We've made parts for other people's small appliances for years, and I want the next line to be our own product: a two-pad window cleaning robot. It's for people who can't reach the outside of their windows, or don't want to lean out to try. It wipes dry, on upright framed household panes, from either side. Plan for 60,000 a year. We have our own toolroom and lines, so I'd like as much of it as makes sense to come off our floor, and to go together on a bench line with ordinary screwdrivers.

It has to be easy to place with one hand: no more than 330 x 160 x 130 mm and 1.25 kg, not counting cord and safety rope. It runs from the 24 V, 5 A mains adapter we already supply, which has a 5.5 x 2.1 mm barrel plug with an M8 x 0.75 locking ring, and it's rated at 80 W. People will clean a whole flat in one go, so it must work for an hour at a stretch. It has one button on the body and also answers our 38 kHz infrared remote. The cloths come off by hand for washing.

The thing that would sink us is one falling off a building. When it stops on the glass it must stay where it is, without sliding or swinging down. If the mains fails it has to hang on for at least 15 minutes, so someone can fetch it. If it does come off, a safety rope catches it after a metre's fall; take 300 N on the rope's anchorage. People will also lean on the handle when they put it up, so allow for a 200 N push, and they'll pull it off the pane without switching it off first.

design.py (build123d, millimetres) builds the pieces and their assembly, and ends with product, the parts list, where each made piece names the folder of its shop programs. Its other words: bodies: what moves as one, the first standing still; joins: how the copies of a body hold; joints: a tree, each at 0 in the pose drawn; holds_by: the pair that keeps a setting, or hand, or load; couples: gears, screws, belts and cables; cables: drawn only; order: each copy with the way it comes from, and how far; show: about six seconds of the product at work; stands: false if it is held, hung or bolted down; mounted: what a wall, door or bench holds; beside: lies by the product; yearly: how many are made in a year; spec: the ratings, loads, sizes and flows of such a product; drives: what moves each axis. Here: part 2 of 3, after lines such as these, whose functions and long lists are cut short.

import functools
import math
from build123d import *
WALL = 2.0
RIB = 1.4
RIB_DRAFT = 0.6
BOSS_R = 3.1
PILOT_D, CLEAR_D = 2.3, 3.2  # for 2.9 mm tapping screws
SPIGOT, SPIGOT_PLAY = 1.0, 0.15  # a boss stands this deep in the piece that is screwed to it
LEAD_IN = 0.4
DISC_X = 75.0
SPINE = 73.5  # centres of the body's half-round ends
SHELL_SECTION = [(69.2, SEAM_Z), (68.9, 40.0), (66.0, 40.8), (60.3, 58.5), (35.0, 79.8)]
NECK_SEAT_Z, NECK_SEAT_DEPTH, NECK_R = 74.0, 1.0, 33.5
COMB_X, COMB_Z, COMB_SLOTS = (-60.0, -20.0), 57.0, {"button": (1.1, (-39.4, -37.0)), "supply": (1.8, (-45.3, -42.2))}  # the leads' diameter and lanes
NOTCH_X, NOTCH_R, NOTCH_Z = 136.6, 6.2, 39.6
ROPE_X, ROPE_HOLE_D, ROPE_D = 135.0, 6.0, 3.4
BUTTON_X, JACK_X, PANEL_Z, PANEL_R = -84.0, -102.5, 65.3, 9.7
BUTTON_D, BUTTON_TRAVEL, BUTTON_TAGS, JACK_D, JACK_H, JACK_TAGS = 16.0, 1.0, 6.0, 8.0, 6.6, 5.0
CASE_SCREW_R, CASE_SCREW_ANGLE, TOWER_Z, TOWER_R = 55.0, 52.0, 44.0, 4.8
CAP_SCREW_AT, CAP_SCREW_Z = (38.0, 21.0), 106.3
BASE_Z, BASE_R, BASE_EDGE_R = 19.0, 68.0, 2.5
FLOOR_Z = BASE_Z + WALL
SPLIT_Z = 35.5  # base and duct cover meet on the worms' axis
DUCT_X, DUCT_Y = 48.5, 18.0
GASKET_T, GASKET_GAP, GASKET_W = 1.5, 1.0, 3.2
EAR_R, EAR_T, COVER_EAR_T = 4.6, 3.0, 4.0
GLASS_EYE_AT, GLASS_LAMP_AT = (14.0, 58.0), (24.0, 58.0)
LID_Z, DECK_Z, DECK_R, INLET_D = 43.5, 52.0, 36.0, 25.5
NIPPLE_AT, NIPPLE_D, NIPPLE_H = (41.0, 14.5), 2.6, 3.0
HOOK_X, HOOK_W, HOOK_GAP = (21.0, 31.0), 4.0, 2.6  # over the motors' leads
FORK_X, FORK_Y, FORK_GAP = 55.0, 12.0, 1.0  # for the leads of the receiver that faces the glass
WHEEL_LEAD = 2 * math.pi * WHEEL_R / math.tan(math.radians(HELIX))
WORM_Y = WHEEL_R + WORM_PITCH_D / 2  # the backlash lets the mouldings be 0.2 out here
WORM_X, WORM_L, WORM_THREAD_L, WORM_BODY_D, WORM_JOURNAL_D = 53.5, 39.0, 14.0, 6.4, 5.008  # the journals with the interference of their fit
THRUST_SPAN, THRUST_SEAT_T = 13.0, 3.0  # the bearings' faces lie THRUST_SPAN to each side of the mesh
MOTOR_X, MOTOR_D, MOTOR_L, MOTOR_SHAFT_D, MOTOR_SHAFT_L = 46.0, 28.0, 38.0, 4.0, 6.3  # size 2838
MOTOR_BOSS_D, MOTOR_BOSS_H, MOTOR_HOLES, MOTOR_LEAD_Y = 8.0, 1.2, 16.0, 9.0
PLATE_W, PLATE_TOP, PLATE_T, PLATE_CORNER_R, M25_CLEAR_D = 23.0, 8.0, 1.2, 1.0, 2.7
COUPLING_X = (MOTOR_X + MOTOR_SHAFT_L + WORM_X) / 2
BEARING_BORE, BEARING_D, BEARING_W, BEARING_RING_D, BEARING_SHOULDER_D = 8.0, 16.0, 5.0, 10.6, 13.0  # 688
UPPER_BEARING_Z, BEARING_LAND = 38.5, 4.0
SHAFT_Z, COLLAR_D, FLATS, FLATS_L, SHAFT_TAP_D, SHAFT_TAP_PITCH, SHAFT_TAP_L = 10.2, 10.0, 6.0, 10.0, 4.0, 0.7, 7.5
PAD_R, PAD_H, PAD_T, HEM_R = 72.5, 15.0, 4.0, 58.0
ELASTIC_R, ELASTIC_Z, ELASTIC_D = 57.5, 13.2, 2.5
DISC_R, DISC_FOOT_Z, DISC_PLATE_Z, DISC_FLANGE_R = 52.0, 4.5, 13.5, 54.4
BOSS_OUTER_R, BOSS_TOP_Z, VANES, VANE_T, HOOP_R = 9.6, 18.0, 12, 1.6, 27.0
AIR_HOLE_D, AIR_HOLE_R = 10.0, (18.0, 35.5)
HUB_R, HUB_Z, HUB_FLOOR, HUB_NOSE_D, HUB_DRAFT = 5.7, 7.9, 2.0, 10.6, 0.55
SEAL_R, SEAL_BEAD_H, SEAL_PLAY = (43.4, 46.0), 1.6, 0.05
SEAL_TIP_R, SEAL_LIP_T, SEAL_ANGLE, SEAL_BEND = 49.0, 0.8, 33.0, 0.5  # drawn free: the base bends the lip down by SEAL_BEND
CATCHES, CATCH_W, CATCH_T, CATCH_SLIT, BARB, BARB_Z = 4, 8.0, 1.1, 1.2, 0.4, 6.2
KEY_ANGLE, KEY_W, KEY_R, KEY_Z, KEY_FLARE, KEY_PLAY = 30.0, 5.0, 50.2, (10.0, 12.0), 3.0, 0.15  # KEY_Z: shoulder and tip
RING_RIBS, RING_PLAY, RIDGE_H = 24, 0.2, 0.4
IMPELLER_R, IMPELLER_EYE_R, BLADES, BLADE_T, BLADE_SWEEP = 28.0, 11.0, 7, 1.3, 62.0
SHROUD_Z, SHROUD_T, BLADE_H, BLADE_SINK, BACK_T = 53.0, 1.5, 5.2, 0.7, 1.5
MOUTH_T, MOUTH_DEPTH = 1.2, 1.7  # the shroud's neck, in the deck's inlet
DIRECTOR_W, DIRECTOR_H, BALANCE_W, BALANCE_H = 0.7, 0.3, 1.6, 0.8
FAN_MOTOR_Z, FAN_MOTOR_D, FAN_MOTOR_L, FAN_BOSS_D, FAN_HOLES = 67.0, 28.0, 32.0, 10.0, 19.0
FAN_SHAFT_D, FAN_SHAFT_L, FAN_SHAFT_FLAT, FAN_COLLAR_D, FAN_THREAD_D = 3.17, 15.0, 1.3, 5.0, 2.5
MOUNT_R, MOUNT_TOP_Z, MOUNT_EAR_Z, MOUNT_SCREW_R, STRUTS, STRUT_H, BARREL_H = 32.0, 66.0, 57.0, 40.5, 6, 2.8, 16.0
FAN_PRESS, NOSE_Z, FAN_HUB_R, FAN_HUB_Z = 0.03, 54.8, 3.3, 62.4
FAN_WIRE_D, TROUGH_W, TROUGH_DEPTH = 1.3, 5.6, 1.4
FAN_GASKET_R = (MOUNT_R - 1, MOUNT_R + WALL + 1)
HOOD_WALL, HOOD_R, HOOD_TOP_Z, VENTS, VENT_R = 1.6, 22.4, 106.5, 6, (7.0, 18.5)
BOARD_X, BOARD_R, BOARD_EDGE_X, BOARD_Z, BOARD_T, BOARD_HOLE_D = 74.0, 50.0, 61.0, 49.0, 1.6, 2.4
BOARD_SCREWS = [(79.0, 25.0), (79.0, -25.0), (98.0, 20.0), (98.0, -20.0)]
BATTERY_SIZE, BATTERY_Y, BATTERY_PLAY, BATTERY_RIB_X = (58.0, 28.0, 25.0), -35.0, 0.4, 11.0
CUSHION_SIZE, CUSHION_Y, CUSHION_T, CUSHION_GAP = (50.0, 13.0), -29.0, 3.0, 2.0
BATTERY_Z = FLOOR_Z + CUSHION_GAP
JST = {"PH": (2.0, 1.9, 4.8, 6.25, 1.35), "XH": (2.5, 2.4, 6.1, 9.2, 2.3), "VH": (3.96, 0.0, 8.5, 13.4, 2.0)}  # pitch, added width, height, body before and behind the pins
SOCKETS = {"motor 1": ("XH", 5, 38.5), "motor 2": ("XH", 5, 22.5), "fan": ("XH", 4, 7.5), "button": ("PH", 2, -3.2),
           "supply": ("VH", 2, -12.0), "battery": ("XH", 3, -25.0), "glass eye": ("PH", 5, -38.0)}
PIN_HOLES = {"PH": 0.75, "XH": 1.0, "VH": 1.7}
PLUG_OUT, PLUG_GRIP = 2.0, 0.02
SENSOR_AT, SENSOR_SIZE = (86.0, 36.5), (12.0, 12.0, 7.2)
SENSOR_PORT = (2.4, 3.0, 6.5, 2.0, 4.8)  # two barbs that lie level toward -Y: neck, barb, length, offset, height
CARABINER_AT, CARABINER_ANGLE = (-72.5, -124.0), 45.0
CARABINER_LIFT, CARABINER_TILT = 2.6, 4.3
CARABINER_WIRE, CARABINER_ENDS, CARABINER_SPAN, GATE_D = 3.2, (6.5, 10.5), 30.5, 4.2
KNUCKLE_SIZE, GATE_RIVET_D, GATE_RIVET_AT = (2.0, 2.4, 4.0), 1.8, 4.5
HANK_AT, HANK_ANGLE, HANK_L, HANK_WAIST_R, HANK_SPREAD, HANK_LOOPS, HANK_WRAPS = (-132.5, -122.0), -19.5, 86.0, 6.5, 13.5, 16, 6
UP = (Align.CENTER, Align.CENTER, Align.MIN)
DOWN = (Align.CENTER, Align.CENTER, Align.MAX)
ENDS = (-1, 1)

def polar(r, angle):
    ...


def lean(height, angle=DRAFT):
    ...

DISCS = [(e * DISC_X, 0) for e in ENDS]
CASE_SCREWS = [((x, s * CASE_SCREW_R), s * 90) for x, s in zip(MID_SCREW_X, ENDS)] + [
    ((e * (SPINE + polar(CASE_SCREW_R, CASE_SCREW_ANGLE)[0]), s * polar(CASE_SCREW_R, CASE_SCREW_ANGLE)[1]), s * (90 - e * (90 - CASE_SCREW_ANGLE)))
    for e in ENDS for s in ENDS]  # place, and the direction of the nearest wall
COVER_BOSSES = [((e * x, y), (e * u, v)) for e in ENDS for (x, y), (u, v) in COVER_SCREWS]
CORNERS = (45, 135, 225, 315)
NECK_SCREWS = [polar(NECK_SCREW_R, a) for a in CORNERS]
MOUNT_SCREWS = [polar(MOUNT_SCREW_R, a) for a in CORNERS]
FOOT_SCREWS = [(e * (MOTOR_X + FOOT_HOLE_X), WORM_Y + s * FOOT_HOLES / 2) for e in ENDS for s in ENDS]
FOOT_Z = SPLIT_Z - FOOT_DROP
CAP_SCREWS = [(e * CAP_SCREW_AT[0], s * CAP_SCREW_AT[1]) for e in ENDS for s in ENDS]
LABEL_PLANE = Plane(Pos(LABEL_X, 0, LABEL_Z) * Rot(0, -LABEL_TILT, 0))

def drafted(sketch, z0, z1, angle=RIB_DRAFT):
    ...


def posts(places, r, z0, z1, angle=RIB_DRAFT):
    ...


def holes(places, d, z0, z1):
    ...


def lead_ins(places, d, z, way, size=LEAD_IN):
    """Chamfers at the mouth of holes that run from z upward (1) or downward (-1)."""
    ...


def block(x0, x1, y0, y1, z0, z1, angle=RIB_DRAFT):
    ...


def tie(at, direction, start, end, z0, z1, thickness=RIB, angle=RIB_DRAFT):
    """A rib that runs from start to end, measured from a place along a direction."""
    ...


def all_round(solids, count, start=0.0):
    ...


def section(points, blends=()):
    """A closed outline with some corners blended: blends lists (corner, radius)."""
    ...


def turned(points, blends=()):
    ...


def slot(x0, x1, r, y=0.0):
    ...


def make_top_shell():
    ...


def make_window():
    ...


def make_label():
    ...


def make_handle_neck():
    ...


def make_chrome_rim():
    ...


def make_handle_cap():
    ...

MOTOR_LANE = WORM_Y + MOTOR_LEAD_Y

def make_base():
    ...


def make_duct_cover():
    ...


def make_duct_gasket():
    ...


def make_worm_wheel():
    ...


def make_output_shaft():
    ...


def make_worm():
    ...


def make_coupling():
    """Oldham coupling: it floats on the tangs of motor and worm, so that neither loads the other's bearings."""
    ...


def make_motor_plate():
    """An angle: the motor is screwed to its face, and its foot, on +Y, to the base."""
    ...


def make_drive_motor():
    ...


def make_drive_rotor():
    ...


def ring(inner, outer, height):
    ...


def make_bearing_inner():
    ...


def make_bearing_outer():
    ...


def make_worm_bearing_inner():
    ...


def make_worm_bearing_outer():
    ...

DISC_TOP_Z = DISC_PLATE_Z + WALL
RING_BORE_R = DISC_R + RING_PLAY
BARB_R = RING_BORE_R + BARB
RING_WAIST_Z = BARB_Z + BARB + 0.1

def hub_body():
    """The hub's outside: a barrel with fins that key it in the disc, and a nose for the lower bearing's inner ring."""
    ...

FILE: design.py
def make_disc_hub():
    """The seat closes on the shaft's end without lash. The screw clamps the hub square against the bearing's inner ring, metal on metal."""
    floor, step = HUB_Z + HUB_FLOOR, SHAFT_Z + FLATS_L - 0.3
    mouth, across = (size + 2 * lean(z - SHAFT_Z - LEAD_IN, HUB_DRAFT) for size, z in ((BEARING_BORE, FLOOR_Z), (FLATS, step)))
    with BuildPart() as seat:
        add(block(-COLLAR_D, COLLAR_D, -across / 2, across / 2, step, floor, HUB_DRAFT) + holes([(0, 0)], COLLAR_D, step, FLOOR_Z))
        add(posts([(0, 0)], mouth / 2, FLOOR_Z, floor, HUB_DRAFT), mode=Mode.INTERSECT)
        add(lead_ins([(0, 0)], mouth, FLOOR_Z, -1, 0.3))
    with BuildPart() as hub:
        add(hub_body())
        add(seat.part, mode=Mode.SUBTRACT)
        add(holes([(0, 0)], SHAFT_TAP_D + 0.5, HUB_Z, floor), mode=Mode.SUBTRACT)
    return hub.part


def across_rim(points, r0, r1):
    """A shape through the rim on +X, from the (y, z) points of its right half."""
    outline = section([*points, *[(-y, z) for y, z in points[::-1]]])
    return [Solid.extrude((Plane.YZ.offset(r0) * outline).face(), (r1 - r0, 0, 0))]


def make_cleaning_disc():
    slope, top, (inner, outer) = lean(DISC_PLATE_Z - DISC_FOOT_Z, RIB_DRAFT), DISC_TOP_Z, SEAL_R
    notch, foot = KEY_W / 2 + KEY_PLAY, DISC_R - slope
    with BuildPart() as catch:
        add(turned([(DISC_R - CATCH_T, DISC_PLATE_Z), (DISC_R - CATCH_T + slope, DISC_FOOT_Z), (foot, DISC_FOOT_Z), (BARB_R, BARB_Z - 0.3), (BARB_R, BARB_Z),
                    (foot, BARB_Z + BARB_R - foot), (DISC_R, DISC_PLATE_Z)]))
        add(tie((0, 0), 0, HOOP_R, HEM_R, DISC_PLATE_Z, DISC_FOOT_Z, CATCH_W), mode=Mode.INTERSECT)
    with BuildPart() as disc:
        # Plate with the seal's groove, the rim, and the flange that seals on the pad ring's wall
        add(turned([(0, DISC_PLATE_Z), (DISC_R - WALL, DISC_PLATE_Z), (DISC_R - WALL + slope, DISC_FOOT_Z), (foot - LEAD_IN, DISC_FOOT_Z), (foot, DISC_FOOT_Z + LEAD_IN),
                    (DISC_R, DISC_PLATE_Z), (DISC_FLANGE_R, DISC_PLATE_Z), (DISC_FLANGE_R, top), (outer + RIB, top), (outer + RIB, top + 1), (outer + SEAL_PLAY, top + 1),
                    (outer + SEAL_PLAY, top), (inner - SEAL_PLAY, top), (inner - SEAL_PLAY, top + SEAL_BEAD_H), (inner - RIB, top + SEAL_BEAD_H), (inner - RIB, top), (0, top)]))
        # Boss round the hub, vanes and the hoop that carries the cloth between them
        add(posts([(0, 0)], BOSS_OUTER_R, DISC_PLATE_Z, DISC_FOOT_Z) + posts([(0, 0)], BOSS_OUTER_R, DISC_PLATE_Z, BOSS_TOP_Z))
        add([s for k in range(VANES) for s in tie((0, 0), (k + 0.5) * 360 / VANES, BOSS_OUTER_R - 1 if k % 2 else HOOP_R, DISC_R - 1, DISC_PLATE_Z, DISC_FOOT_Z, VANE_T)])
        add(turned([(HOOP_R - VANE_T / 2, DISC_PLATE_Z), (HOOP_R - VANE_T / 2 + slope, DISC_FOOT_Z), (HOOP_R + VANE_T / 2 - slope, DISC_FOOT_Z), (HOOP_R + VANE_T / 2, DISC_PLATE_Z)]))
        add(hub_body(), mode=Mode.SUBTRACT)
        add(posts([(0, 0)], BOSS_OUTER_R - WALL, DISC_FOOT_Z, HUB_Z, 3), mode=Mode.SUBTRACT)
        # An air hole in each cell
        with BuildSketch(Plane.XY.offset(DISC_PLATE_Z)):
            with PolarLocations(AIR_HOLE_R[0], VANES // 2, 180 / VANES), Locations((0, 0)):
                Circle(AIR_HOLE_D / 2)
            with PolarLocations(AIR_HOLE_R[1], VANES):
                Circle(AIR_HOLE_D / 2)
        extrude(amount=WALL, mode=Mode.SUBTRACT)
        # Flared notches for the ring's keys, and sprung catches; all lie under the flange, inside the suction
        add(all_round(across_rim([(notch + KEY_FLARE, DISC_FOOT_Z), (notch + 0.04, DISC_FOOT_Z + KEY_FLARE), (notch - 0.04, DISC_PLATE_Z)], KEY_R - 2, DISC_R + 1), CATCHES, KEY_ANGLE), mode=Mode.SUBTRACT)
        add(all_round(tie((0, 0), 0, KEY_R - 2, DISC_R + 1, DISC_FOOT_Z, DISC_PLATE_Z, CATCH_W + 2 * CATCH_SLIT + 0.2), CATCHES), mode=Mode.SUBTRACT)
        add(all_round([catch.part], CATCHES))
    return disc.part


def ring_keys():
    """Pointed keys in the ring's bore: they run on the disc's rim until they find its notches."""
    shoulder, tip = KEY_Z
    with BuildPart() as key:
        add(across_rim([(KEY_W / 2 - 0.04, PAD_T), (KEY_W / 2, RING_WAIST_Z), (KEY_W / 2 - 0.04, shoulder), (0.8, tip)], KEY_R - 1, BARB_R + 0.6))
        add(turned([(0, PAD_T), (KEY_R + 0.04, PAD_T), (KEY_R, RING_WAIST_Z), (KEY_R + 0.06, tip), (0, tip)]), mode=Mode.SUBTRACT)
    return all_round([key.part], CATCHES, KEY_ANGLE)


def make_pad_ring():
    bore, deck, bead = RING_BORE_R, PAD_T + WALL, PAD_H / 2 - PAD_T
    centre, edge = PAD_R - PAD_H / 2, polar(bead, 50)
    crest, rebate = PAD_H / 2 + edge[1], BARB_R + 0.2
    with BuildPart() as pad_ring:
        # The wall is closed all round. The disc's catches spring into the rebate at its foot; a pull by hand cams the ring off for washing.
        with BuildSketch(Plane.XZ):
            with BuildLine():
                Polyline((centre + edge[0], crest), (centre + 1.3, crest), (centre + 1.2, deck + 1), (centre, deck), (DISC_FLANGE_R, deck), (DISC_FLANGE_R - 0.1, DISC_PLATE_Z),
                         (bore + 0.6, DISC_PLATE_Z), (bore + 0.06, DISC_PLATE_Z - 1), (bore, RING_WAIST_Z), (rebate, BARB_Z - 0.1), (rebate + 0.05, PAD_T), (centre, PAD_T))
                ThreePointArc((centre, PAD_T), (centre + bead, PAD_H / 2), (centre + edge[0], crest))
            make_face()
        revolve(axis=Axis.Z)
        add(all_round(tie((0, 0), 0, DISC_FLANGE_R - 0.5, centre + 1.8, deck - 0.5, crest - 0.3, 1.2), RING_RIBS, 180 / RING_RIBS))
        add(ring_keys())
        # Ridges bite the cloth's back and drive it
        add(all_round(tie((0, 0), 0, DISC_FLANGE_R + 1, centre - 1, PAD_T, PAD_T - RIDGE_H, 1.2, 30), RING_RIBS, 180 / RING_RIBS))
    return pad_ring.part


def pad_body(depth=0.0):
    """The cushion that the cloth covers, or its own outside."""
    centre, r = PAD_R - PAD_H / 2, PAD_H / 2 - depth
    with BuildPart() as body:
        with BuildSketch(Plane.XZ):
            with BuildLine():
                Polyline((centre, PAD_H - depth), (0, PAD_H - depth), (0, depth), (centre, depth))
                ThreePointArc((centre, depth), (centre + r, PAD_H / 2), (centre, PAD_H - depth))
            make_face()
        revolve(axis=Axis.Z)
    return body.part


def pad_form():
    """The room inside the cloth, and the opening that its hem rolls into."""
    corner, top = (HEM_R, PAD_H - PAD_T), PAD_H + 10
    return pad_body(PAD_T) + turned([(0, PAD_H / 2), (HEM_R + 6, PAD_H / 2), (HEM_R + 6, corner[1]), corner, (HEM_R, top), (0, top)], [(corner, PAD_T + 0.5)])


def make_pad():
    with BuildPart() as pad:
        add(pad_body())
        add(pad_form(), mode=Mode.SUBTRACT)
    return pad.part


def make_pad_elastic():
    with BuildPart() as elastic:
        Torus(ELASTIC_R, ELASTIC_D / 2)
    return elastic.part


def seal_lip():
    """The lip's upper and lower face, as (r, z) from root to tip."""
    tip = (SEAL_TIP_R, BASE_Z - DISC_TOP_Z + SEAL_BEND)
    across, slope = polar(SEAL_LIP_T, SEAL_ANGLE - 90), lean(1, SEAL_ANGLE)
    under = (tip[0] + across[0], tip[1] + across[1])
    root = SEAL_R[1] - 0.2
    return [(tip[0] - (tip[1] - SEAL_BEAD_H) / slope, SEAL_BEAD_H), tip], [(root, under[1] - (under[0] - root) * slope), under]


def make_lip_seal():
    """A bead in the disc's groove, and a thin lip that leans outward, so that the outside air lays it on the base."""
    (inner, outer), (upper, lower) = SEAL_R, seal_lip()
    return turned([(inner, 0), (outer, 0), (outer, lower[0][1] - 0.1), *lower, *upper[::-1], (inner, SEAL_BEAD_H)])


# Fan

BLADE_Z = SHROUD_Z + SHROUD_T
BACK_Z = BLADE_Z + BLADE_H
MOUTH_Z = DECK_Z - MOUTH_DEPTH


def blade_outlines(thickness):
    """Blades that sweep backward; the impeller turns clockwise seen from the handle, which tightens its nut."""
    inner, outer = IMPELLER_EYE_R + 2, IMPELLER_R - 1.6
    with BuildSketch() as blades:
        for k in range(BLADES):
            a = k * 360 / BLADES
            SlotArc(Edge.make_three_point_arc(polar(inner, a), polar((inner + outer) / 2, a + 0.58 * BLADE_SWEEP), polar(outer, a + BLADE_SWEEP)), thickness)
    return blades.sketch


def fan_shaft_outline(grow=0.0):
    with BuildSketch() as outline:
        Circle(FAN_SHAFT_D / 2 + grow)
        with Locations((FAN_SHAFT_FLAT + grow, 0)):
            Rectangle(2, 4, align=(Align.MIN, Align.CENTER), mode=Mode.SUBTRACT)
    return outline.sketch


def make_impeller():
    top, rim, tips = BACK_Z + BACK_T, IMPELLER_R - BALANCE_W, BLADE_Z - BLADE_SINK + DIRECTOR_H
    with BuildPart() as impeller:
        # Back plate and hub. The raised rim is stock for balancing.
        add(turned([(0, NOSE_Z), (FAN_HUB_R, NOSE_Z), (FAN_HUB_R + 0.3, BACK_Z), (IMPELLER_R, BACK_Z), (IMPELLER_R, top + BALANCE_H), (rim, top + BALANCE_H), (rim - 0.3, top),
                    (FAN_HUB_R + 0.3, top), (FAN_HUB_R, FAN_HUB_Z), (0, FAN_HUB_Z)], [((FAN_HUB_R + 0.3, BACK_Z), 2.0)]))
        # Blades, each with the energy director that the weld melts into the shroud's groove
        add(drafted(blade_outlines(BLADE_T), BACK_Z, tips) + drafted(blade_outlines(DIRECTOR_W), tips, tips - DIRECTOR_H, 40))
        extrude(Pos(0, 0, NOSE_Z) * fan_shaft_outline(-FAN_PRESS / 2), FAN_HUB_Z - NOSE_Z, mode=Mode.SUBTRACT)  # the flat drives it, the nut keeps it on
    return impeller.part


def make_impeller_shroud():
    eye = IMPELLER_EYE_R
    with BuildPart() as shroud:
        add(turned([(eye, MOUTH_Z), (eye + MOUTH_T, MOUTH_Z), (eye + MOUTH_T + 0.1, SHROUD_Z), (IMPELLER_R, SHROUD_Z), (IMPELLER_R, BLADE_Z), (eye + 0.05, BLADE_Z)], [((eye, BLADE_Z), 1.0)]))
        extrude(Pos(0, 0, BLADE_Z) * blade_outlines(BLADE_T - 0.08), -BLADE_SINK, mode=Mode.SUBTRACT)  # the grooves centre it on the blades
    return shroud.part


def make_fan_motor():
    with BuildPart() as motor:
        Cylinder(FAN_MOTOR_D / 2, FAN_MOTOR_L, align=UP)
        chamfer(motor.edges().filter_by(GeomType.CIRCLE), 0.6)
        Cylinder(FAN_BOSS_D / 2, WALL, align=DOWN)
        add(holes([(0, 0)], FAN_SHAFT_D + 0.04, -WALL, FAN_MOTOR_L - 1.9) + holes([(0, e * FAN_HOLES / 2) for e in ENDS], 2.5, 0, 4), mode=Mode.SUBTRACT)
        add(holes([(0, 0)], 13.6, 4.9, FAN_MOTOR_L - 7.9), mode=Mode.SUBTRACT)
    return motor.part


FAN_THREAD_Z = NOSE_Z + 1 - FAN_MOTOR_Z


def make_fan_rotor():
    collar = FAN_HUB_Z - FAN_MOTOR_Z
    with BuildPart() as rotor:
        add(holes([(0, 0)], FAN_SHAFT_D, collar, FAN_MOTOR_L - 2) + holes([(0, 0)], 13, 5, FAN_MOTOR_L - 8) + holes([(0, 0)], FAN_COLLAR_D, collar, -WALL - 0.3))
        extrude(Pos(0, 0, FAN_THREAD_Z) * fan_shaft_outline(), collar - FAN_THREAD_Z)
        chamfer(rotor.edges().group_by(Axis.Z)[0].filter_by(GeomType.CIRCLE), 0.25)
        add(holes([(0, 0)], FAN_THREAD_D, FAN_THREAD_Z, -FAN_SHAFT_L))
    return rotor.part


def make_impeller_nut():
    with BuildPart() as nut:
        with BuildSketch():
            RegularPolygon(2.5, 6, major_radius=False)
            Circle(FAN_THREAD_D / 2, mode=Mode.SUBTRACT)
        extrude(amount=2)
    return nut.part


def lead_trough():
    """The way of the fan's leads from the barrel, over the impeller and out through the wall."""
    return tie((0, 0), 0, FAN_MOTOR_D / 2 + WALL + 0.2, MOUNT_R + WALL + 1, MOUNT_TOP_Z, MOUNT_TOP_Z - TROUGH_DEPTH, TROUGH_W)


def ear_outline(inner):
    with BuildSketch() as outline:
        for a in CORNERS:
            add(slot(inner, MOUNT_SCREW_R, EAR_R).rotate(Axis.Z, a))
        Circle(inner, mode=Mode.SUBTRACT)
    return outline.sketch


def make_fan_mount():
    foot, ear_top, floor = DECK_Z + GASKET_GAP, MOUNT_EAR_Z + EAR_T, FAN_MOTOR_Z - WALL
    outer, barrel, rim = MOUNT_R + WALL, FAN_MOTOR_D / 2 + 0.05, FAN_MOTOR_Z + BARREL_H
    struts = [(k + 0.5) * 360 / STRUTS for k in range(STRUTS)]
    with BuildPart() as mount:
        # Wall round the impeller, and its ears
        add(turned([(MOUNT_R, foot), (outer - 0.1, foot), (outer, MOUNT_EAR_Z), (outer, ear_top), (outer - 0.1, MOUNT_TOP_Z - LEAD_IN), (outer - 0.1 - LEAD_IN, MOUNT_TOP_Z), (MOUNT_R - 0.2, MOUNT_TOP_Z)]))
        extrude(Pos(0, 0, MOUNT_EAR_Z) * ear_outline(MOUNT_R + 1), EAR_T)
        add(holes(MOUNT_SCREWS, CLEAR_D, MOUNT_EAR_Z, ear_top) + holes(MOUNT_SCREWS, 2 * (BOSS_R + SPIGOT_PLAY), MOUNT_EAR_Z, MOUNT_EAR_Z + SPIGOT), mode=Mode.SUBTRACT)
        # Motor's barrel on its struts
        add([s for a in struts for s in tie((0, 0), a, barrel - 1, MOUNT_R + 1, MOUNT_TOP_Z, MOUNT_TOP_Z - STRUT_H, WALL)
             + tie((0, 0), a, barrel + 0.5, HOOD_R - HOOD_WALL - 0.6, MOUNT_TOP_Z, rim - 4, WALL - 0.3)])
        # A bridge with a trough, and two ribs up the barrel, hold the motor's leads
        add(tie((0, 0), 0, barrel - 1, MOUNT_R + 1, MOUNT_TOP_Z, MOUNT_TOP_Z - STRUT_H, TROUGH_W + 2 * RIB + 0.2))
        add([s for e in ENDS for s in tie((0, e * (TROUGH_W + RIB + 0.1) / 2), 0, barrel, HOOD_R - HOOD_WALL - 1, MOUNT_TOP_Z, rim - 2, RIB + 0.1)])
        add(lead_trough(), mode=Mode.SUBTRACT)
        add(turned([(FAN_BOSS_D / 2 + 0.05, floor), (barrel + WALL, floor), (barrel + WALL, MOUNT_TOP_Z), (barrel + WALL - 0.2, rim), (barrel + 0.2 + LEAD_IN, rim),
                    (barrel + 0.2, rim - LEAD_IN), (barrel, FAN_MOTOR_Z), (FAN_BOSS_D / 2 + 0.05, FAN_MOTOR_Z)]))
        add(holes([(0, e * FAN_HOLES / 2) for e in ENDS], M25_CLEAR_D, floor, FAN_MOTOR_Z), mode=Mode.SUBTRACT)
    return mount.part


def hood_body(depth=0.0):
    skirt, foot = MOUNT_R + WALL + SPIGOT_PLAY + HOOD_WALL - depth, MOUNT_EAR_Z + EAR_T
    shoulder, r, top = MOUNT_TOP_Z + 0.1 + HOOD_WALL - depth, HOOD_R - depth, HOOD_TOP_Z - depth
    corners = [(skirt - 0.1, shoulder), (r, shoulder), (r - lean(top - shoulder), top)]
    return turned([(0, foot), (skirt, foot), *corners, (0, top)], zip(corners, (2.0 - depth, 1.0 + depth, 2.4 - depth)))


def hood_notch():
    """Open at the foot, so that the skirt comes down astride the fan's leads."""
    return tie((0, 0), 0, MOUNT_R + 1, MOUNT_R + 6, MOUNT_EAR_Z + EAR_T, MOUNT_TOP_Z + 0.05, TROUGH_W + 1, 3)


def make_exhaust_hood():
    foot = MOUNT_EAR_Z + EAR_T
    with BuildPart() as hood:
        add(hood_body())
        extrude(Pos(0, 0, foot) * ear_outline(MOUNT_R + WALL + 1), HOOD_WALL)
        add(hood_body(HOOD_WALL), mode=Mode.SUBTRACT)
        with BuildSketch(Plane.XY.offset(HOOD_TOP_Z)) as vents:
            Circle(VENT_R[1])
            Circle(VENT_R[0], mode=Mode.SUBTRACT)
            with PolarLocations(sum(VENT_R) / 2, VENTS, 180 / VENTS):
                Rectangle(VENT_R[1], WALL, mode=Mode.SUBTRACT)
            fillet(vents.vertices(), 1.0)
        extrude(amount=-HOOD_WALL, mode=Mode.SUBTRACT)
        add(holes(MOUNT_SCREWS, CLEAR_D, foot, foot + HOOD_WALL) + hood_notch(), mode=Mode.SUBTRACT)
    return hood.part


def make_fan_gasket():
    return ring(*FAN_GASKET_R, GASKET_T)


# Electrics

def make_main_board():
    with BuildPart() as board:
        with BuildSketch() as outline:
            add(slot(0, BOARD_X, BOARD_R))
            split(bisect_by=Plane.YZ.offset(BOARD_EDGE_X))
            with Locations(*BOARD_SCREWS):
                Circle(BOARD_HOLE_D / 2, mode=Mode.SUBTRACT)
            for series, ways, y in SOCKETS.values():
                with Locations((BOARD_EDGE_X + JST[series][3], y)), GridLocations(0, JST[series][0], 1, ways):
                    Circle(PIN_HOLES[series] / 2, mode=Mode.SUBTRACT)
        extrude(amount=BOARD_T)
    return board.part


def socket_size(series, ways):
    pitch, more, height, front, back = JST[series]
    return front + back, ways * pitch + more, height


def plug_body(series, ways, grip=0.0):
    """A JST plug from the socket's mouth inward, with the rib that keys it."""
    length, width, height = socket_size(series, ways)
    depth = 0.6 * length
    return (block(-PLUG_OUT, depth, 0.7 - grip - width / 2, width / 2 + grip - 0.7, 0.7, height - 0.9, 0)
            + block(-PLUG_OUT, depth - 1, -0.6, 0.6, height - 1, height, 0))


def make_socket(series, ways):
    with BuildPart() as socket:
        Box(*socket_size(series, ways), align=(Align.MIN, Align.CENTER, Align.MIN))
        add(plug_body(series, ways), mode=Mode.SUBTRACT)
        with Locations((JST[series][3], 0, 0)), GridLocations(0, JST[series][0], 1, ways):
            Box(0.6 * PIN_HOLES[series], 0.6 * PIN_HOLES[series], BOARD_T + 1.5, align=DOWN)
    return socket.part


def make_plug(series, ways):
    with BuildPart() as plug:
        add(plug_body(series, ways, PLUG_GRIP))
    return plug.part


def make_pressure_sensor():
    neck, barb, length, offset, height = SENSOR_PORT
    port = turned([(0, 0), (neck / 2, 0), (neck / 2, length - 3), (barb / 2, length - 3), (neck / 2, length), (0, length)])
    with BuildPart() as sensor:
        Box(*SENSOR_SIZE, align=UP)
        with Locations(Plane.XZ.offset(SENSOR_SIZE[1] / 2)), Locations(*[(e * offset, height) for e in ENDS]):
            add(port)
    return sensor.part


def make_battery():
    with BuildPart() as battery:
        Box(*BATTERY_SIZE, align=UP)
        fillet(battery.edges(), 2.0)
    return battery.part


def make_battery_cushion():
    with BuildPart() as cushion:
        with BuildSketch():
            RectangleRounded(*CUSHION_SIZE, 2)
        extrude(amount=CUSHION_T)
    return cushion.part


def make_power_button():
    """16 mm panel switch, with its bezel on z = 0."""
    with BuildPart() as button:
        add(turned([(0, -12.5), (BUTTON_D / 2 - 0.8, -12.5), (BUTTON_D / 2 - 0.8, -9), (BUTTON_D / 2, -9), (BUTTON_D / 2, 0), (9.1, 0), (9.1, 2.2), (6.8, 3.4), (6.1, 3.4), (6.1, -3), (0, -3)],
                   [((9.1, 2.2), 1.0)]))
        with Locations((0, 0, -12.5)), GridLocations(BUTTON_TAGS, 0, 2, 1):
            Box(0.5, 2.8, 4, align=DOWN)
    return button.part


def make_button_plunger():
    with BuildPart() as plunger:
        add(holes([(0, 0)], 12.1, BUTTON_TRAVEL - 3, 4.0))
        fillet(plunger.edges().sort_by(Axis.Z)[-1], 0.6)
    return plunger.part


def panel_nut(bore, flats, height):
    with BuildPart() as nut:
        with BuildSketch():
            RegularPolygon(flats / 2, 6, major_radius=False)
            Circle(bore / 2, mode=Mode.SUBTRACT)
        extrude(amount=height)
        add(turned([(0, 0), (flats / 2 + 1.5, 0), (flats / 2 + 1.5, height - 0.9), (flats / 2 - 0.1, height), (0, height)]), mode=Mode.INTERSECT)
    return nut.part


def make_button_nut():
    return panel_nut(BUTTON_D, 19.0, 2.8)


def make_jack_nut():
    return panel_nut(JACK_D, 11.0, 2.0)


def make_power_jack():
    """Socket for the 5.5 x 2.1 mm barrel plug, with an M8 x 0.75 sleeve for its locking ring; its shoulder is z = 0."""
    with BuildPart() as jack:
        add(turned([(0, -8), (5.0, -8), (5.0, 0), (JACK_D / 2, 0), (JACK_D / 2, JACK_H - 0.3), (JACK_D / 2 - 0.3, JACK_H), (2.85, JACK_H), (2.85, -3), (1.0, -3), (1.0, 4.5), (0, 4.5)], [((1.0, 4.5), 0.7)]))
        with Locations((0, 0, -8)), GridLocations(JACK_TAGS, 0, 2, 1):
            Box(0.5, 2.8, 5, align=DOWN)
    return jack.part


def make_glass_receiver():
    with BuildPart() as receiver:
        Box(6, 7, 3, align=UP)
        Sphere(2.0)
        with Locations((0, 0, 3)), GridLocations(2.0, 0, 3, 1):
            Box(0.5, 0.4, 3, align=UP)
    return receiver.part


def make_glass_lamp():
    with BuildPart() as lamp:
        add(turned([(0, 0), (1.9, 0), (1.9, 1), (1.5, 1), (1.5, 5.16), (0, 5.16)], [((1.5, 5.16), 1.4)]))
        Box(3, 0.5, 4, align=DOWN)
    return lamp.part


# Carabiner: two bends joined by the back on one side and the gate on the other

CARABINER_TAPER = math.degrees(math.asin((CARABINER_ENDS[1] - CARABINER_ENDS[0]) / CARABINER_SPAN))


def carabiner_point(end, angle):
    x, y = polar(CARABINER_ENDS[end], angle)
    return Vector(x + end * CARABINER_SPAN, y, GATE_D / 2)


def make_carabiner():
    side = 90 + CARABINER_TAPER
    with BuildPart() as body:
        with BuildLine() as path:
            ThreePointArc(carabiner_point(0, -side), carabiner_point(0, 180), carabiner_point(0, side))
            Line(carabiner_point(0, side), carabiner_point(1, side))
            ThreePointArc(carabiner_point(1, side), carabiner_point(1, 0), carabiner_point(1, -side))
        with BuildSketch(Plane(path.line @ 0, z_dir=path.line % 0)):
            Circle(CARABINER_WIRE / 2)
        sweep()
    return body.part


def make_carabiner_gate():
    hinge, nose = (carabiner_point(end, -90 - CARABINER_TAPER) for end in (0, 1))
    along = Plane(hinge, x_dir=(0, 0, 1), z_dir=nose - hinge)
    with BuildPart() as gate:
        with Locations(along):
            Cylinder(GATE_D / 2, (nose - hinge).length, align=UP)
        chamfer(gate.edges().filter_by(GeomType.CIRCLE), 0.5)
        # The knuckle of its spring, and the rivet that it swings on
        with Locations(along), Locations((0, -GATE_D / 2, 0.6)):
            Box(*KNUCKLE_SIZE, align=UP)
        with Locations(along), Locations((0, 0, GATE_RIVET_AT)):
            Cylinder(GATE_RIVET_D / 2, GATE_D + 0.6, rotation=(0, 90, 0))
    return gate.part


# Screws, as they bear on z = 0

def pan_screw(d, length, head_d, head_h, point):
    tip = [(0, -length), (0.1 * d, -length), (d / 2, 0.8 * d - length)] if point else [(0, -length), (0.38 * d, -length), (d / 2, 0.12 * d - length)]
    with BuildPart() as screw:
        add(turned([*tip, (d / 2, 0), (head_d / 2, 0), (head_d / 2, head_h), (0, head_h)], [((head_d / 2, head_h), 0.5 * head_h)]))
        with Locations((0, 0, head_h)):
            for turn in (0, 90):
                Box(0.55 * head_d, 0.12 * head_d, 0.55 * head_h, rotation=(0, 0, turn), align=DOWN, mode=Mode.SUBTRACT)
    return screw.part


def make_tapping_screw():
    return pan_screw(2.9, 9.5, 5.5, 2.4, True)


def make_case_screw():
    return pan_screw(2.9, 13, 5.5, 2.4, True)


def make_board_screw():
    return pan_screw(2.2, 6.5, 4.2, 1.8, True)


def make_foot_screw():
    return pan_screw(2.9, 6.5, 5.5, 2.4, True)


def make_disc_screw():
    return pan_screw(SHAFT_TAP_D, 8, 8, 3.1, False)


def make_motor_screw():
    return pan_screw(2.5, 4, 5, 2.1, False)


def make_fan_screw():
    return pan_screw(2.5, 5, 5, 2.1, False)


# Where the pieces stand

FLIP = Rot(180, 0, 0)
BOARD_TOP_Z = BOARD_Z + BOARD_T
CARABINER_FLOOR = Location((*CARABINER_AT, 0), CARABINER_ANGLE)
CARABINER_PLACE = CARABINER_FLOOR * Pos(0, 0, CARABINER_LIFT) * Rot(0, CARABINER_TILT, 0)
JACK_Z = PANEL_Z - WALL


def on_worm_axis(end, x, outward=1):
    """A place on one worm's axis, whose own Z points to that end of the robot and whose X points to the wheel."""
    return Plane((end * x, WORM_Y, SPLIT_Z), x_dir=(0, -1, 0), z_dir=(end * outward, 0, 0)).location


def socket_place(name):
    return Pos(BOARD_EDGE_X, SOCKETS[name][2], BOARD_TOP_Z)


if __name__ == "__main__":
    wheel, shaft, worm, coupling = make_worm_wheel(), make_output_shaft(), make_worm(), make_coupling()

    disc, hub, seal, pad_ring, pad, elastic = make_cleaning_disc(), make_disc_hub(), make_lip_seal(), make_pad_ring(), make_pad(), make_pad_elastic()
    motor, rotor, plate = make_drive_motor(), make_drive_rotor(), make_motor_plate()
    inner, outer, worm_inner, worm_outer = make_bearing_inner(), make_bearing_outer(), make_worm_bearing_inner(), make_worm_bearing_outer()
    tapping, case_screw, board_screw, foot_screw = make_tapping_screw(), make_case_screw(), make_board_screw(), make_foot_screw()
    disc_screw, motor_screw, fan_screw = make_disc_screw(), make_motor_screw(), make_fan_screw()
    motor_socket, motor_plug = make_socket(*SOCKETS["motor 1"][:2]), make_plug(*SOCKETS["motor 1"][:2])
    bearings = [Pos(*at, z) for z in (FLOOR_Z, UPPER_BEARING_Z) for at in DISCS]
    worm_bearings = [on_worm_axis(e, DISC_X + side * THRUST_SPAN, side) for e in ENDS for side in ENDS]
    assembly = Compound(children=[
        Pos() * make_base(),  # Base-1
        Pos() * make_top_shell(),  # Top shell-1
        Pos() * make_handle_neck(),  # Handle neck-1
        Pos() * make_chrome_rim(),  # Chrome rim-1
        Pos() * make_handle_cap(),  # Handle cap-1
        Pos() * make_window(),  # Window-1
        LABEL_PLANE.location * make_label(),  # Label-1
        Pos() * make_duct_cover(),  # Duct cover-1
        Pos(0, 0, SPLIT_Z - GASKET_GAP) * make_duct_gasket(),  # Duct gasket-1
        *[Pos(*at, SPLIT_Z) * wheel for at in DISCS],  # Worm wheel
        *[Pos(*at, SHAFT_Z) * shaft for at in DISCS],  # Output shaft
        *[place * inner for place in bearings],  # Bearing inner ring
        *[place * outer for place in bearings],  # Bearing outer ring
        *[on_worm_axis(e, WORM_X) * worm for e in ENDS],  # Worm
        *[place * worm_inner for place in worm_bearings],  # Worm bearing inner ring
        *[place * worm_outer for place in worm_bearings],  # Worm bearing outer ring
        *[on_worm_axis(e, MOTOR_X) * motor for e in ENDS],  # Drive motor
        *[on_worm_axis(e, MOTOR_X) * rotor for e in ENDS],  # Drive rotor
        *[on_worm_axis(e, COUPLING_X) * coupling for e in ENDS],  # Coupling
        *[on_worm_axis(e, MOTOR_X) * Rot(0, 0, 90 - 90 * e) * plate for e in ENDS],  # Motor plate
        *[Pos(*at, FOOT_Z + PLATE_T) * foot_screw for at in FOOT_SCREWS],  # Foot screw
        *[on_worm_axis(e, MOTOR_X + PLATE_T) * Pos(s * MOTOR_HOLES / 2, 0) * motor_screw for e in ENDS for s in ENDS],  # Motor screw
        *[Pos(*at) * disc for at in DISCS],  # Cleaning disc
        *[Pos(*at) * hub for at in DISCS],  # Disc hub
        *[Pos(*at, DISC_TOP_Z) * seal for at in DISCS],  # Lip seal
        *[Pos(*at, HUB_Z) * FLIP * disc_screw for at in DISCS],  # Disc screw
        *[Pos(*at) * pad_ring for at in DISCS],  # Pad ring
        *[Pos(*at) * pad for at in DISCS],  # Pad
        *[Pos(*at, ELASTIC_Z) * elastic for at in DISCS],  # Pad elastic
        Pos(0, 0, DECK_Z) * make_fan_gasket(),  # Fan gasket-1
        Pos() * make_fan_mount(),  # Fan mount-1
        Pos(0, 0, FAN_MOTOR_Z) * make_fan_motor(),  # Fan motor-1
        Pos(0, 0, FAN_MOTOR_Z) * make_fan_rotor(),  # Fan rotor-1
        Pos() * make_impeller(),  # Impeller-1
        Pos() * make_impeller_shroud(),  # Impeller shroud-1
        Pos(0, 0, NOSE_Z) * FLIP * make_impeller_nut(),  # Impeller nut-1
        Pos() * make_exhaust_hood(),  # Exhaust hood-1
        *[Pos(0, s * FAN_HOLES / 2, FAN_MOTOR_Z - WALL) * FLIP * fan_screw for s in ENDS],  # Fan screw
        *[Pos(*at, SPLIT_Z + COVER_EAR_T) * tapping for at, _ in COVER_BOSSES],  # Cover screw
        *[Pos(*at, MOUNT_EAR_Z + EAR_T + HOOD_WALL) * tapping for at in MOUNT_SCREWS],  # Hood screw
        *[Pos(*at, NECK_SEAT_Z - WALL) * FLIP * tapping for at in NECK_SCREWS],  # Neck screw
        *[Pos(*at, CAP_SCREW_Z) * FLIP * tapping for at in CAP_SCREWS],  # Cap screw
        *[Pos(*at, TOWER_Z - WALL) * FLIP * case_screw for at, _ in CASE_SCREWS],  # Case screw
        Pos(0, 0, BOARD_Z) * make_main_board(),  # Main board-1
        *[Pos(*at, BOARD_TOP_Z) * board_screw for at in BOARD_SCREWS],  # Board screw
        *[socket_place(name) * motor_socket for name in ("motor 1", "motor 2")],  # Motor socket
        *[socket_place(name) * motor_plug for name in ("motor 1", "motor 2")],  # Motor plug
        socket_place("fan") * make_socket(*SOCKETS["fan"][:2]),  # Fan socket-1
        socket_place("fan") * make_plug(*SOCKETS["fan"][:2]),  # Fan plug-1
        socket_place("button") * make_socket(*SOCKETS["button"][:2]),  # Button socket-1
        socket_place("button") * make_plug(*SOCKETS["button"][:2]),  # Button plug-1
        socket_place("supply") * make_socket(*SOCKETS["supply"][:2]),  # Supply socket-1
        socket_place("supply") * make_plug(*SOCKETS["supply"][:2]),  # Supply plug-1
        socket_place("battery") * make_socket(*SOCKETS["battery"][:2]),  # Battery socket-1
        socket_place("battery") * make_plug(*SOCKETS["battery"][:2]),  # Battery plug-1
        socket_place("glass eye") * make_socket(*SOCKETS["glass eye"][:2]),  # Receiver socket-1
        socket_place("glass eye") * make_plug(*SOCKETS["glass eye"][:2]),  # Receiver plug-1
        Pos(*SENSOR_AT, BOARD_TOP_Z) * make_pressure_sensor(),  # Pressure sensor-1
        Pos(0, CUSHION_Y, FLOOR_Z) * make_battery_cushion(),  # Battery cushion-1
        Pos(0, BATTERY_Y, BATTERY_Z) * make_battery(),  # Battery-1
        Pos(*GLASS_EYE_AT, FLOOR_Z) * make_glass_receiver(),  # Infrared receiver-1
        Pos(*GLASS_LAMP_AT, FLOOR_Z + 1) * FLIP * make_glass_lamp(),  # Glass lamp-1
        Pos(BUTTON_X, 0, PANEL_Z) * make_power_button(),  # Power button-1
        Pos(BUTTON_X, 0, PANEL_Z) * make_button_plunger(),  # Button plunger-1
        Pos(BUTTON_X, 0, JACK_Z) * FLIP * make_button_nut(),  # Button nut-1
        Pos(JACK_X, 0, JACK_Z) * make_power_jack(),  # Power jack-1
        Pos(JACK_X, 0, PANEL_Z) * make_jack_nut(),  # Jack nut-1
        CARABINER_PLACE * make_carabiner(),  # Carabiner-1
        CARABINER_PLACE * make_carabiner_gate(),  # Carabiner gate-1
    ])


# Cables

def cable(d, finish, points, body="chassis"):
    return {"d": d, "finish": finish, "through": [[body, [round(v, 2) for v in at], [round(v, 3) for v in Vector(way).normalized()]] for at, way in points]}


def bent(d, finish, corners):
    """A lead in straight runs, with bends of three and a half diameters."""
    corners = [Vector(c) for c in corners]
    points = [(corners[0], corners[1] - corners[0])]
    for a, b, c in zip(corners, corners[1:], corners[2:]):
        into, out = (b - a).normalized(), (c - b).normalized()
        reach = 3.5 * d * math.tan(math.radians(into.get_angle(out) / 2))
        points += [(b - into * reach, into), (b + out * reach, out)]
    return cable(d, finish, points + [(corners[-1], corners[-1] - corners[-2])])


def smooth(points):
    """Directions for a line that runs freely through the points."""
    points = [Vector(p) for p in points]
    return [(p, points[min(k + 1, len(points) - 1)] - points[max(k - 1, 0)]) for k, p in enumerate(points)]


def contact(name, way, run=0.0):
    """Where a lead enters its plug, or run before it; way counts from -Y."""
    series, ways, y = SOCKETS[name]
    return BOARD_EDGE_X - PLUG_OUT - run, y + (way - (ways - 1) / 2) * JST[series][0], BOARD_TOP_Z + JST[series][2] / 2


RED, DARK, PALE, YELLOW, BLUE, ROPE = "red rubber", "black rubber", "white rubber", "yellow rubber", "blue rubber", "#b56a45 fabric"
MOTOR_WIRE_D = 1.1


def motor_leads(n, end):
    """Five leads side by side: from the motor's back up through the deck's notch, and under its hooks to the board."""
    leads, back = [], MOTOR_X - MOTOR_L - 0.4
    x, z = end * (back - 3.6 * MOTOR_WIRE_D), DECK_Z + MOTOR_WIRE_D * (0.6 + (end < 0))
    for way, finish in enumerate((YELLOW, PALE, BLUE, DARK, RED)):
        y = MOTOR_LANE + (way - 2) * MOTOR_WIRE_D
        turn = HOOK_X[-1] + 6 + 0.6 * way + 3 * (end < 0)
        leads.append(bent(MOTOR_WIRE_D, finish, [(end * back, y, SPLIT_Z), (x, y, SPLIT_Z), (x, y, z), (turn, y, z), contact(f"motor {n}", way, 6), contact(f"motor {n}", way)]))
    return leads


def shell_leads(name, x, tags, z, turn):
    """Soldered to a part in the shell and pressed into its combs; the last 105 mm hang free, so that they are plugged in with the shell 60 mm up."""
    d, lanes = COMB_SLOTS[name]
    leads = []
    for way, (y, finish) in enumerate(zip(lanes, (DARK, RED))):
        start, across, end = x + (way - 0.5) * tags, turn - way * (d + 0.4), contact(name, way)
        leads.append(bent(d, finish, [(start, -1.4, z), (start, y + 14, z), (start + 14, y, COMB_Z), (across, y, COMB_Z), (across, end[1], end[2]), end]))
    return leads


def glass_leads():
    """Along the wall, and across the robot through the forks between the deck and the board, one above another."""
    (x, y), (lamp_x, _) = GLASS_EYE_AT, GLASS_LAMP_AT
    pins = [(x + k, FLOOR_Z + 6) for k in (-2, 0, 2)] + [(lamp_x + k, FLOOR_Z + 5) for k in (-1.2, 1.2)]
    lane, leads = FORK_X, []
    for way, ((x, z), finish) in enumerate(zip(pins, (PALE, DARK, RED, YELLOW, DARK))):
        height = LID_Z + 4.8 - way
        leads.append(bent(0.9, finish, [(x, y, z), (x, y, height), (lane, y, height), (lane, -DUCT_Y, height), contact("glass eye", way, 9), contact("glass eye", way)]))
    return leads


def battery_leads():
    x, z = BATTERY_SIZE[0] / 2, BATTERY_Z + BATTERY_SIZE[2] - 3
    return [bent(1.4, finish, [(x, BATTERY_Y + 4 + 2 * way, z), (x + 13, BATTERY_Y + 4 + 2 * way, z), contact("battery", way, 5), contact("battery", way)])
            for way, finish in enumerate((DARK, YELLOW, RED))]


def fan_leads():
    """Inside the hood: out of the motor's back, down between the barrel's ribs, and along the mount's trough to the notch in the hood's skirt."""
    bend, down = 3.5 * FAN_WIRE_D + 0.05, FAN_MOTOR_D / 2 + WALL + 1.4
    back, low, leads = FAN_MOTOR_Z + FAN_MOTOR_L, MOUNT_TOP_Z - TROUGH_DEPTH / 2, []
    for way, finish in enumerate((YELLOW, BLUE, DARK, RED)):
        y = (way - 1.5) * FAN_WIRE_D
        leads.append(bent(FAN_WIRE_D, finish, [(down - 2 * bend, y, back), (down - 2 * bend, y, back + bend), (down, y, back + bend), (down, y, low), (MOUNT_R + 8, y, low),
                                               contact("fan", way, 5), contact("fan", way)]))
    return leads


def pressure_tube():
    """Silicone, 2 x 3, pushed over the duct's nipple and one barb of the sensor; it passes over the sockets."""
    (x, y), top = NIPPLE_AT, DECK_Z + NIPPLE_H
    _, _, length, offset, height = SENSOR_PORT
    port = (SENSOR_AT[0] + offset, SENSOR_AT[1] - SENSOR_SIZE[1] / 2 - length, BOARD_TOP_Z + height)
    return cable(3.0, "clear", [((x, y, top - 2.5), (0, 0, 1)), ((x, y, top), (0, 0, 1)), ((x + 9.3, y - 1, top + 9.3), (1, -0.1, 0)), ((75, 11, 59), (1, 0, -0.3)),
                                (port, (0, 1, 0)), ((port[0], port[1] + 5, port[2]), (0, 1, 0))])


def hank():
    """The rope's spare length in long loops, with its end wound round their waist."""
    place, mid = Location((*HANK_AT, 0), HANK_ANGLE), HANK_WAIST_R + 1.5 * ROPE_D
    strands = [polar(math.sqrt((k + 0.5) / (2 * HANK_LOOPS)), 137.5 * k) for k in range(2 * HANK_LOOPS + 1)]
    points = []
    for k, ((u, v), (u2, v2)) in enumerate(zip(strands, strands[1:])):
        way, reach = (1, -1)[k % 2], HANK_L / 2 - 2 * (k % 3)
        points += [((0, u * HANK_WAIST_R, mid + v * HANK_WAIST_R), (way, 0, 0)), ((way * (reach - 7), u * HANK_SPREAD, mid - 2 + v * 7.5), (way, 0.15 * u, 0)),
                   ((way * reach, (u + u2) / 2 * HANK_SPREAD, mid - 2 + (v + v2) / 2 * 7.5), (0, (u2 - u) * HANK_SPREAD, (v2 - v) * 7.5)),
                   ((way * (reach - 7), u2 * HANK_SPREAD, mid - 2 + v2 * 7.5), (-way, -0.15 * u2, 0))]
    for k in range(4 * HANK_WRAPS + 1):
        u, v = polar(HANK_WAIST_R + ROPE_D, 90 * k)
        points.append(((ROPE_D * (k / 4 - HANK_WRAPS / 2), u, mid + v), (0.5, -v, u)))
    return [((place * Pos(*at)).position, Vector(way).rotate(Axis.Z, HANK_ANGLE)) for at, way in points]


def knot(place, r):
    """Two and a half tight turns about the place's X."""
    turns = [(0.8 * k - 4, *polar(r, 90 * k)) for k in range(11)]
    return [(place * Pos(*p)).position for p in turns]


def rope():
    """A loop through the hole at the rope end with its knot and tail, the run to the hank, and the knot and tail at the carabiner."""
    low, outside = ROPE_D / 2, -SPINE - SHELL_SECTION[0][0] - ROPE_D / 2 - 0.3
    under = BASE_Z - low - 0.2
    loop = [((-ROPE_X - 5, 0, NOTCH_Z + 5), (1, 0, 0)), ((-ROPE_X, 0, NOTCH_Z), (0, 0, -1)), ((-ROPE_X, 0, BASE_Z + 1), (0, 0, -1)), ((-ROPE_X - 4, 0, under), (-1, 0, 0)),
            ((outside, 0, BASE_Z + 4), (0, 0, 1)), ((outside, 0, NOTCH_Z), (0, 0, 1))]
    tail = smooth([(-180, 36, 26), (-168, 21.5, 32), (-156, 10, 39), (-149, 3, 45)])
    run = smooth(knot(Location((-146, 1, NOTCH_Z + 7), 160), 3.4) + [(-156, 8, 41), (-165, 6.5, 20), (-171, -3, 9), (-174.5, -19.5, 3), (-173, -40, low), (-167.5, -64, low), (-159, -86, low + 1), (-148, -105, 9)])
    bend, wire, r = -CARABINER_ENDS[0], ROPE_D + CARABINER_WIRE / 2 + 0.2, (ROPE_D + CARABINER_WIRE) / 2 + 0.2
    eye = [((CARABINER_FLOOR * Pos(bend + x, 0, wire + z)).position, Vector(-z, 0, x).rotate(Axis.Z, CARABINER_ANGLE)) for x, z in (polar(r, a) for a in (-90, 0, 90))]
    far = smooth([(-106, -127, 6), (-90, -134, low + 0.5), (-83, -133.5, low)]) + eye + smooth([*knot(CARABINER_FLOOR * Location((bend - 7.5, 0, wire), 180), r), (-95.5, -150, low), (-110, -159, low), (-123, -163, low)])
    line = cable(ROPE_D, ROPE, tail + loop + run[:12])
    line["through"] += cable(ROPE_D, ROPE, run[12:] + hank() + far, "rope disc")["through"]
    return line


CABLES = [*motor_leads(1, -1), *motor_leads(2, 1),
          *shell_leads("button", BUTTON_X, BUTTON_TAGS, PANEL_Z - 15, 41.0), *shell_leads("supply", JACK_X, JACK_TAGS, JACK_Z - 11.5, 46.5),
          *battery_leads(), *glass_leads(), *fan_leads(), pressure_tube(), rope()]


def made(folder, material, finish, **more):
    return {"folder": folder, "material": material, "finish": finish, **more}


def bought(name, material, finish, grams, *threads):
    return {"bought": name, "material": material, "finish": finish, "grams": grams, **({"threads": list(threads)} if threads else {})}


def thread(male, d, pitch, z0, z1, at=(0, 0)):
    return {"male": male, "d": d, "pitch": pitch, "from": [*at, z0], "to": [*at, z1]}


def copies(name, *numbers):
    return [f"{name}-{n}" for n in numbers]


def every(name, count):
    return copies(name, *range(1, count + 1))


def put(names, way=None, travel=0, **more):
    return {"put": [names] if isinstance(names, str) else names, **({"from": way, "travel": travel} if way else {}), **more}


ABOVE, BELOW = [0, 0, 1], [0, 0, -1]
WHITE, BLACK, NATURAL = "#f1f0f2 plastic", "#1b1b1d plastic", "#ece6d6 plastic"
DRIVE_MOTOR = ("outer-rotor brushless DC motor 2838 in a closed can, with its own speed-controlled driver and two ball bearings, 24 V 4900 rpm, 46 mN m/A, 4.5 ohm, "
               "28 mN m rated at 0.65 A, 66 mN m at its limit of 1.5 A, 4 mm shaft with two flats")
WORM_BEARING = "flanged ball bearing MF105ZZ, 5 x 10 x 4"
FAN_MOTOR = ("brushless DC motor 2832 with its own speed-controlled driver and two ball bearings, wound for 2400 rpm/V: 28000 rpm 46 W on any supply from 13 to 24 V, "
             "shaft with collar, flat and M2.5 end")
BUTTON = "16 mm momentary push switch, 24 V 3 A"
CARABINER = "zinc-plated steel snap carabiner 50 mm with latching spring gate, 50 kgf"
LEADS = {"Motor": "motor 1", "Fan": "fan", "Button": "button", "Supply": "supply", "Battery": "battery", "Receiver": "glass eye"}
AMPS = {"PH": 2, "XH": 3, "VH": 10}
SOCKET_COPIES = [f"{name} socket-1" for name in LEADS] + ["Motor socket-2"]
PLUG_COPIES = [name.replace("socket", "plug") for name in SOCKET_COPIES]

PIECES = {
    "Top shell": made("top_shell", "ABS", WHITE),
    "Handle neck": made("handle_neck", "ABS", WHITE),
    "Chrome rim": made("chrome_rim", "ABS", "chrome"),
    "Handle cap": made("handle_cap", "ABS", WHITE),
    "Window": made("window", "PC", "#17171a plastic"),  # tinted, passes infrared and the lamps' light
    "Label": made("label", "PET", "#202124 plastic"),
    "Base": made("base", "ABS", BLACK),
    "Duct cover": made("duct_cover", "ABS", "#3a3b3e plastic"),
    "Duct gasket": made("duct_gasket", "foam", "#555555 plastic"),
    "Worm wheel": made("worm_wheel", "acetal (POM)", NATURAL),
    "Output shaft": made("output_shaft", "stainless steel 303", "stainless steel", threads=[thread(False, SHAFT_TAP_D, SHAFT_TAP_PITCH, 0, SHAFT_TAP_L)]),
    "Worm": made("worm", "free-cutting steel 11SMnPb30", "blackened steel"),
    "Coupling": made("coupling", "acetal (POM)", NATURAL),
    "Motor plate": made("motor_plate", "galvanised steel DX51D", "zinc steel"),
    "Cleaning disc": made("cleaning_disc", "ABS", BLACK),
    "Disc hub": made("disc_hub", "zinc", "zinc"),
    "Lip seal": made("lip_seal", "rubber NBR", "black rubber"),  # 50 Shore A, greased
    "Pad ring": made("pad_ring", "ABS", BLACK),
    "Pad": made("pad", "fabric", "#948a87 fabric"),  # a round of knitted pile that its elastic gathers round the ring; the gathers are drawn smooth
    "Fan gasket": made("fan_gasket", "foam", "#555555 plastic"),
    "Fan mount": made("fan_mount", "PA6-GF30", BLACK),
    "Impeller": made("impeller", "PA6-GF30", NATURAL),
    "Impeller shroud": made("impeller_shroud", "PA6-GF30", NATURAL),
    "Exhaust hood": made("exhaust_hood", "ABS", "#3a3b3e plastic"),
    "Main board": made("main_board", "FR4", "green plastic"),
    "Battery cushion": made("battery_cushion", "foam", "#555555 plastic"),
    "Bearing inner ring": {"bought": "BEARING 688"},  # with rubber seals, which keep the grease from the suction
    "Bearing outer ring": {"bought": "BEARING 688"},
    "Worm bearing inner ring": bought(WORM_BEARING, "steel", "steel", 0.4),
    "Worm bearing outer ring": bought(WORM_BEARING, "steel", "steel", 1.0),
    "Impeller nut": {"bought": "ISO4032 M2.5"},
    "Pad elastic": bought("braided elastic cord 2.5 mm, a ring of 240 mm stretched to 360", "rubber", "#948a87 fabric", 1.2),
    "Drive motor": bought(DRIVE_MOTOR, "steel", "zinc steel", 54, *[thread(False, 2.5, 0.45, 0, -4, (s * MOTOR_HOLES / 2, 0)) for s in ENDS]),
    "Drive rotor": bought(DRIVE_MOTOR, "steel", "steel", 24),
    "Fan motor": bought(FAN_MOTOR, "steel", "aluminium", 58, *[thread(False, 2.5, 0.45, 0, 4, (0, s * FAN_HOLES / 2)) for s in ENDS]),
    "Fan rotor": bought(FAN_MOTOR, "steel", "steel", 20, thread(True, FAN_THREAD_D, 0.45, FAN_THREAD_Z, -FAN_SHAFT_L)),
    "Battery": bought("lithium-ion battery pack 14.8 V 600 mAh 10C with balancing protection board and NTC thermistor", "plastic", "#2858a8 plastic", 60),
    "Pressure sensor": bought("differential pressure sensor XGZP6899D, 3.3 V, 5 kPa", "plastic", BLACK, 1.4),
    "Infrared receiver": bought("infrared receiver VS1838B, 3.3 V 38 kHz", "plastic", BLACK, 0.3),
    "Glass lamp": {"bought": "LED 3", "finish": "#4a6cff plastic"},
    "Power button": bought(BUTTON, "plastic", BLACK, 4, thread(True, BUTTON_D, 1, 0, -9)),
    "Button plunger": bought(BUTTON, "plastic", WHITE, 0.8),
    "Button nut": bought("panel nut M16 x 1", "brass", "nickel", 2.5, thread(False, BUTTON_D, 1, 0, 2.8)),
    "Power jack": bought("DC panel jack 5.5 x 2.1 with threaded sleeve, 24 V 5 A", "brass", "nickel", 5, thread(True, JACK_D, 0.75, 0, JACK_H - 0.3)),
    "Jack nut": bought("panel nut M8 x 0.75", "brass", "nickel", 0.9, thread(False, JACK_D, 0.75, 0, 2)),
    "Carabiner": bought(CARABINER, "steel", "zinc steel", 5.5),
    "Carabiner gate": bought(CARABINER, "steel", "zinc steel", 3),
    **{f"{name} {half}": bought(f"JST {series} {ways}-way {kind}, {AMPS[series]} A", "PA6", NATURAL, 0.2 * ways)
       for name, (series, ways, _) in ((name, SOCKETS[lead]) for name, lead in LEADS.items()) for half, kind in (("socket", "side-entry header connector"), ("plug", "keyed plug"))},
    **{name: {"bought": "TAPPING 2.9x9.5"} for name in ("Cover screw", "Hood screw", "Neck screw", "Cap screw")},
    "Case screw": {"bought": "TAPPING 2.9x13"},
    "Foot screw": {"bought": "TAPPING 2.9x6.5"},
    "Board screw": {"bought": "TAPPING 2.2x6.5"},
    # The machine screws and the impeller's nut come with a locking patch on the thread
    "Disc screw": {"bought": "ISO7045 M4x8"},
    "Motor screw": {"bought": "ISO7045 M2.5x4"},
    "Fan screw": {"bought": "ISO7045 M2.5x5"},
}
COUNTS = {"Bearing outer ring": 4, "Worm bearing outer ring": 4, "Drive motor": 2, "Motor plate": 2, "Motor screw": 4, "Foot screw": len(FOOT_SCREWS), "Fan screw": 2, "Cover screw": len(COVER_BOSSES), "Hood screw": len(MOUNT_SCREWS),
          "Neck screw": len(NECK_SCREWS), "Cap screw": len(CAP_SCREWS), "Case screw": len(CASE_SCREWS), "Board screw": len(BOARD_SCREWS), "Motor socket": 2, "Motor plug": 2}


def disc_body(n):
    return [f"{name}-{n}" for name in ("Cleaning disc", "Disc hub", "Pad ring", "Pad", "Pad elastic", "Lip seal", "Disc screw", "Output shaft", "Worm wheel")] + copies("Bearing inner ring", n, n + 2)


MOVING = {"rope disc": disc_body(1), "window disc": disc_body(2),
          **{f"worm {n}": [f"Worm-{n}", f"Coupling-{n}", f"Drive rotor-{n}", *copies("Worm bearing inner ring", 2 * n - 1, 2 * n)] for n in (1, 2)},
          "fan": ["Fan rotor-1", "Impeller-1", "Impeller shroud-1", "Impeller nut-1"], "plunger": ["Button plunger-1"]}
CHASSIS = [copy for name in PIECES for copy in every(name, COUNTS.get(name, 1)) if not any(copy in body for body in MOVING.values()) and not copy.startswith("Carabiner")]


def bearing(n, name="Bearing"):
    return [f"{name} outer ring-{n}", f"{name} inner ring-{n}"]


def wheel_steps(n):
    """The wheel is moulded on its shaft. It turns along its helix as it goes into mesh, and the lower bearing is pressed home."""
    return [{"group": f"wheel {n}", "steps": [put(f"Output shaft-{n}"), put(f"Worm wheel-{n}", ABOVE, 18), put(bearing(n), BELOW, 18), put(bearing(n + 2), ABOVE, 8)]},
            put(f"@wheel {n}", ABOVE, 45, lead=round(WHEEL_LEAD), at=[*DISCS[n - 1], SPLIT_Z])]


def drive_steps(n, end):
    """The motor is screwed down first; the worm's tang then drops into the coupling's upright slot."""
    outward = [end, 0, 0]
    return [{"group": f"motor {n}", "steps": [
                put([f"Drive motor-{n}", f"Drive rotor-{n}"]), put(f"Motor plate-{n}", outward, 20), put(copies("Motor screw", 2 * n - 1, 2 * n), outward, 20), put(f"Coupling-{n}", outward, 12)]},
            put(f"@motor {n}", ABOVE, 30), put(copies("Foot screw", 2 * n - 1, 2 * n), ABOVE, 35),
            {"group": f"worm unit {n}", "steps": [put(f"Worm-{n}"), put(bearing(2 * n - 1, "Worm bearing"), [-end, 0, 0], 12), put(bearing(2 * n, "Worm bearing"), outward, 10)]},
            put(f"@worm unit {n}", ABOVE, 25)]
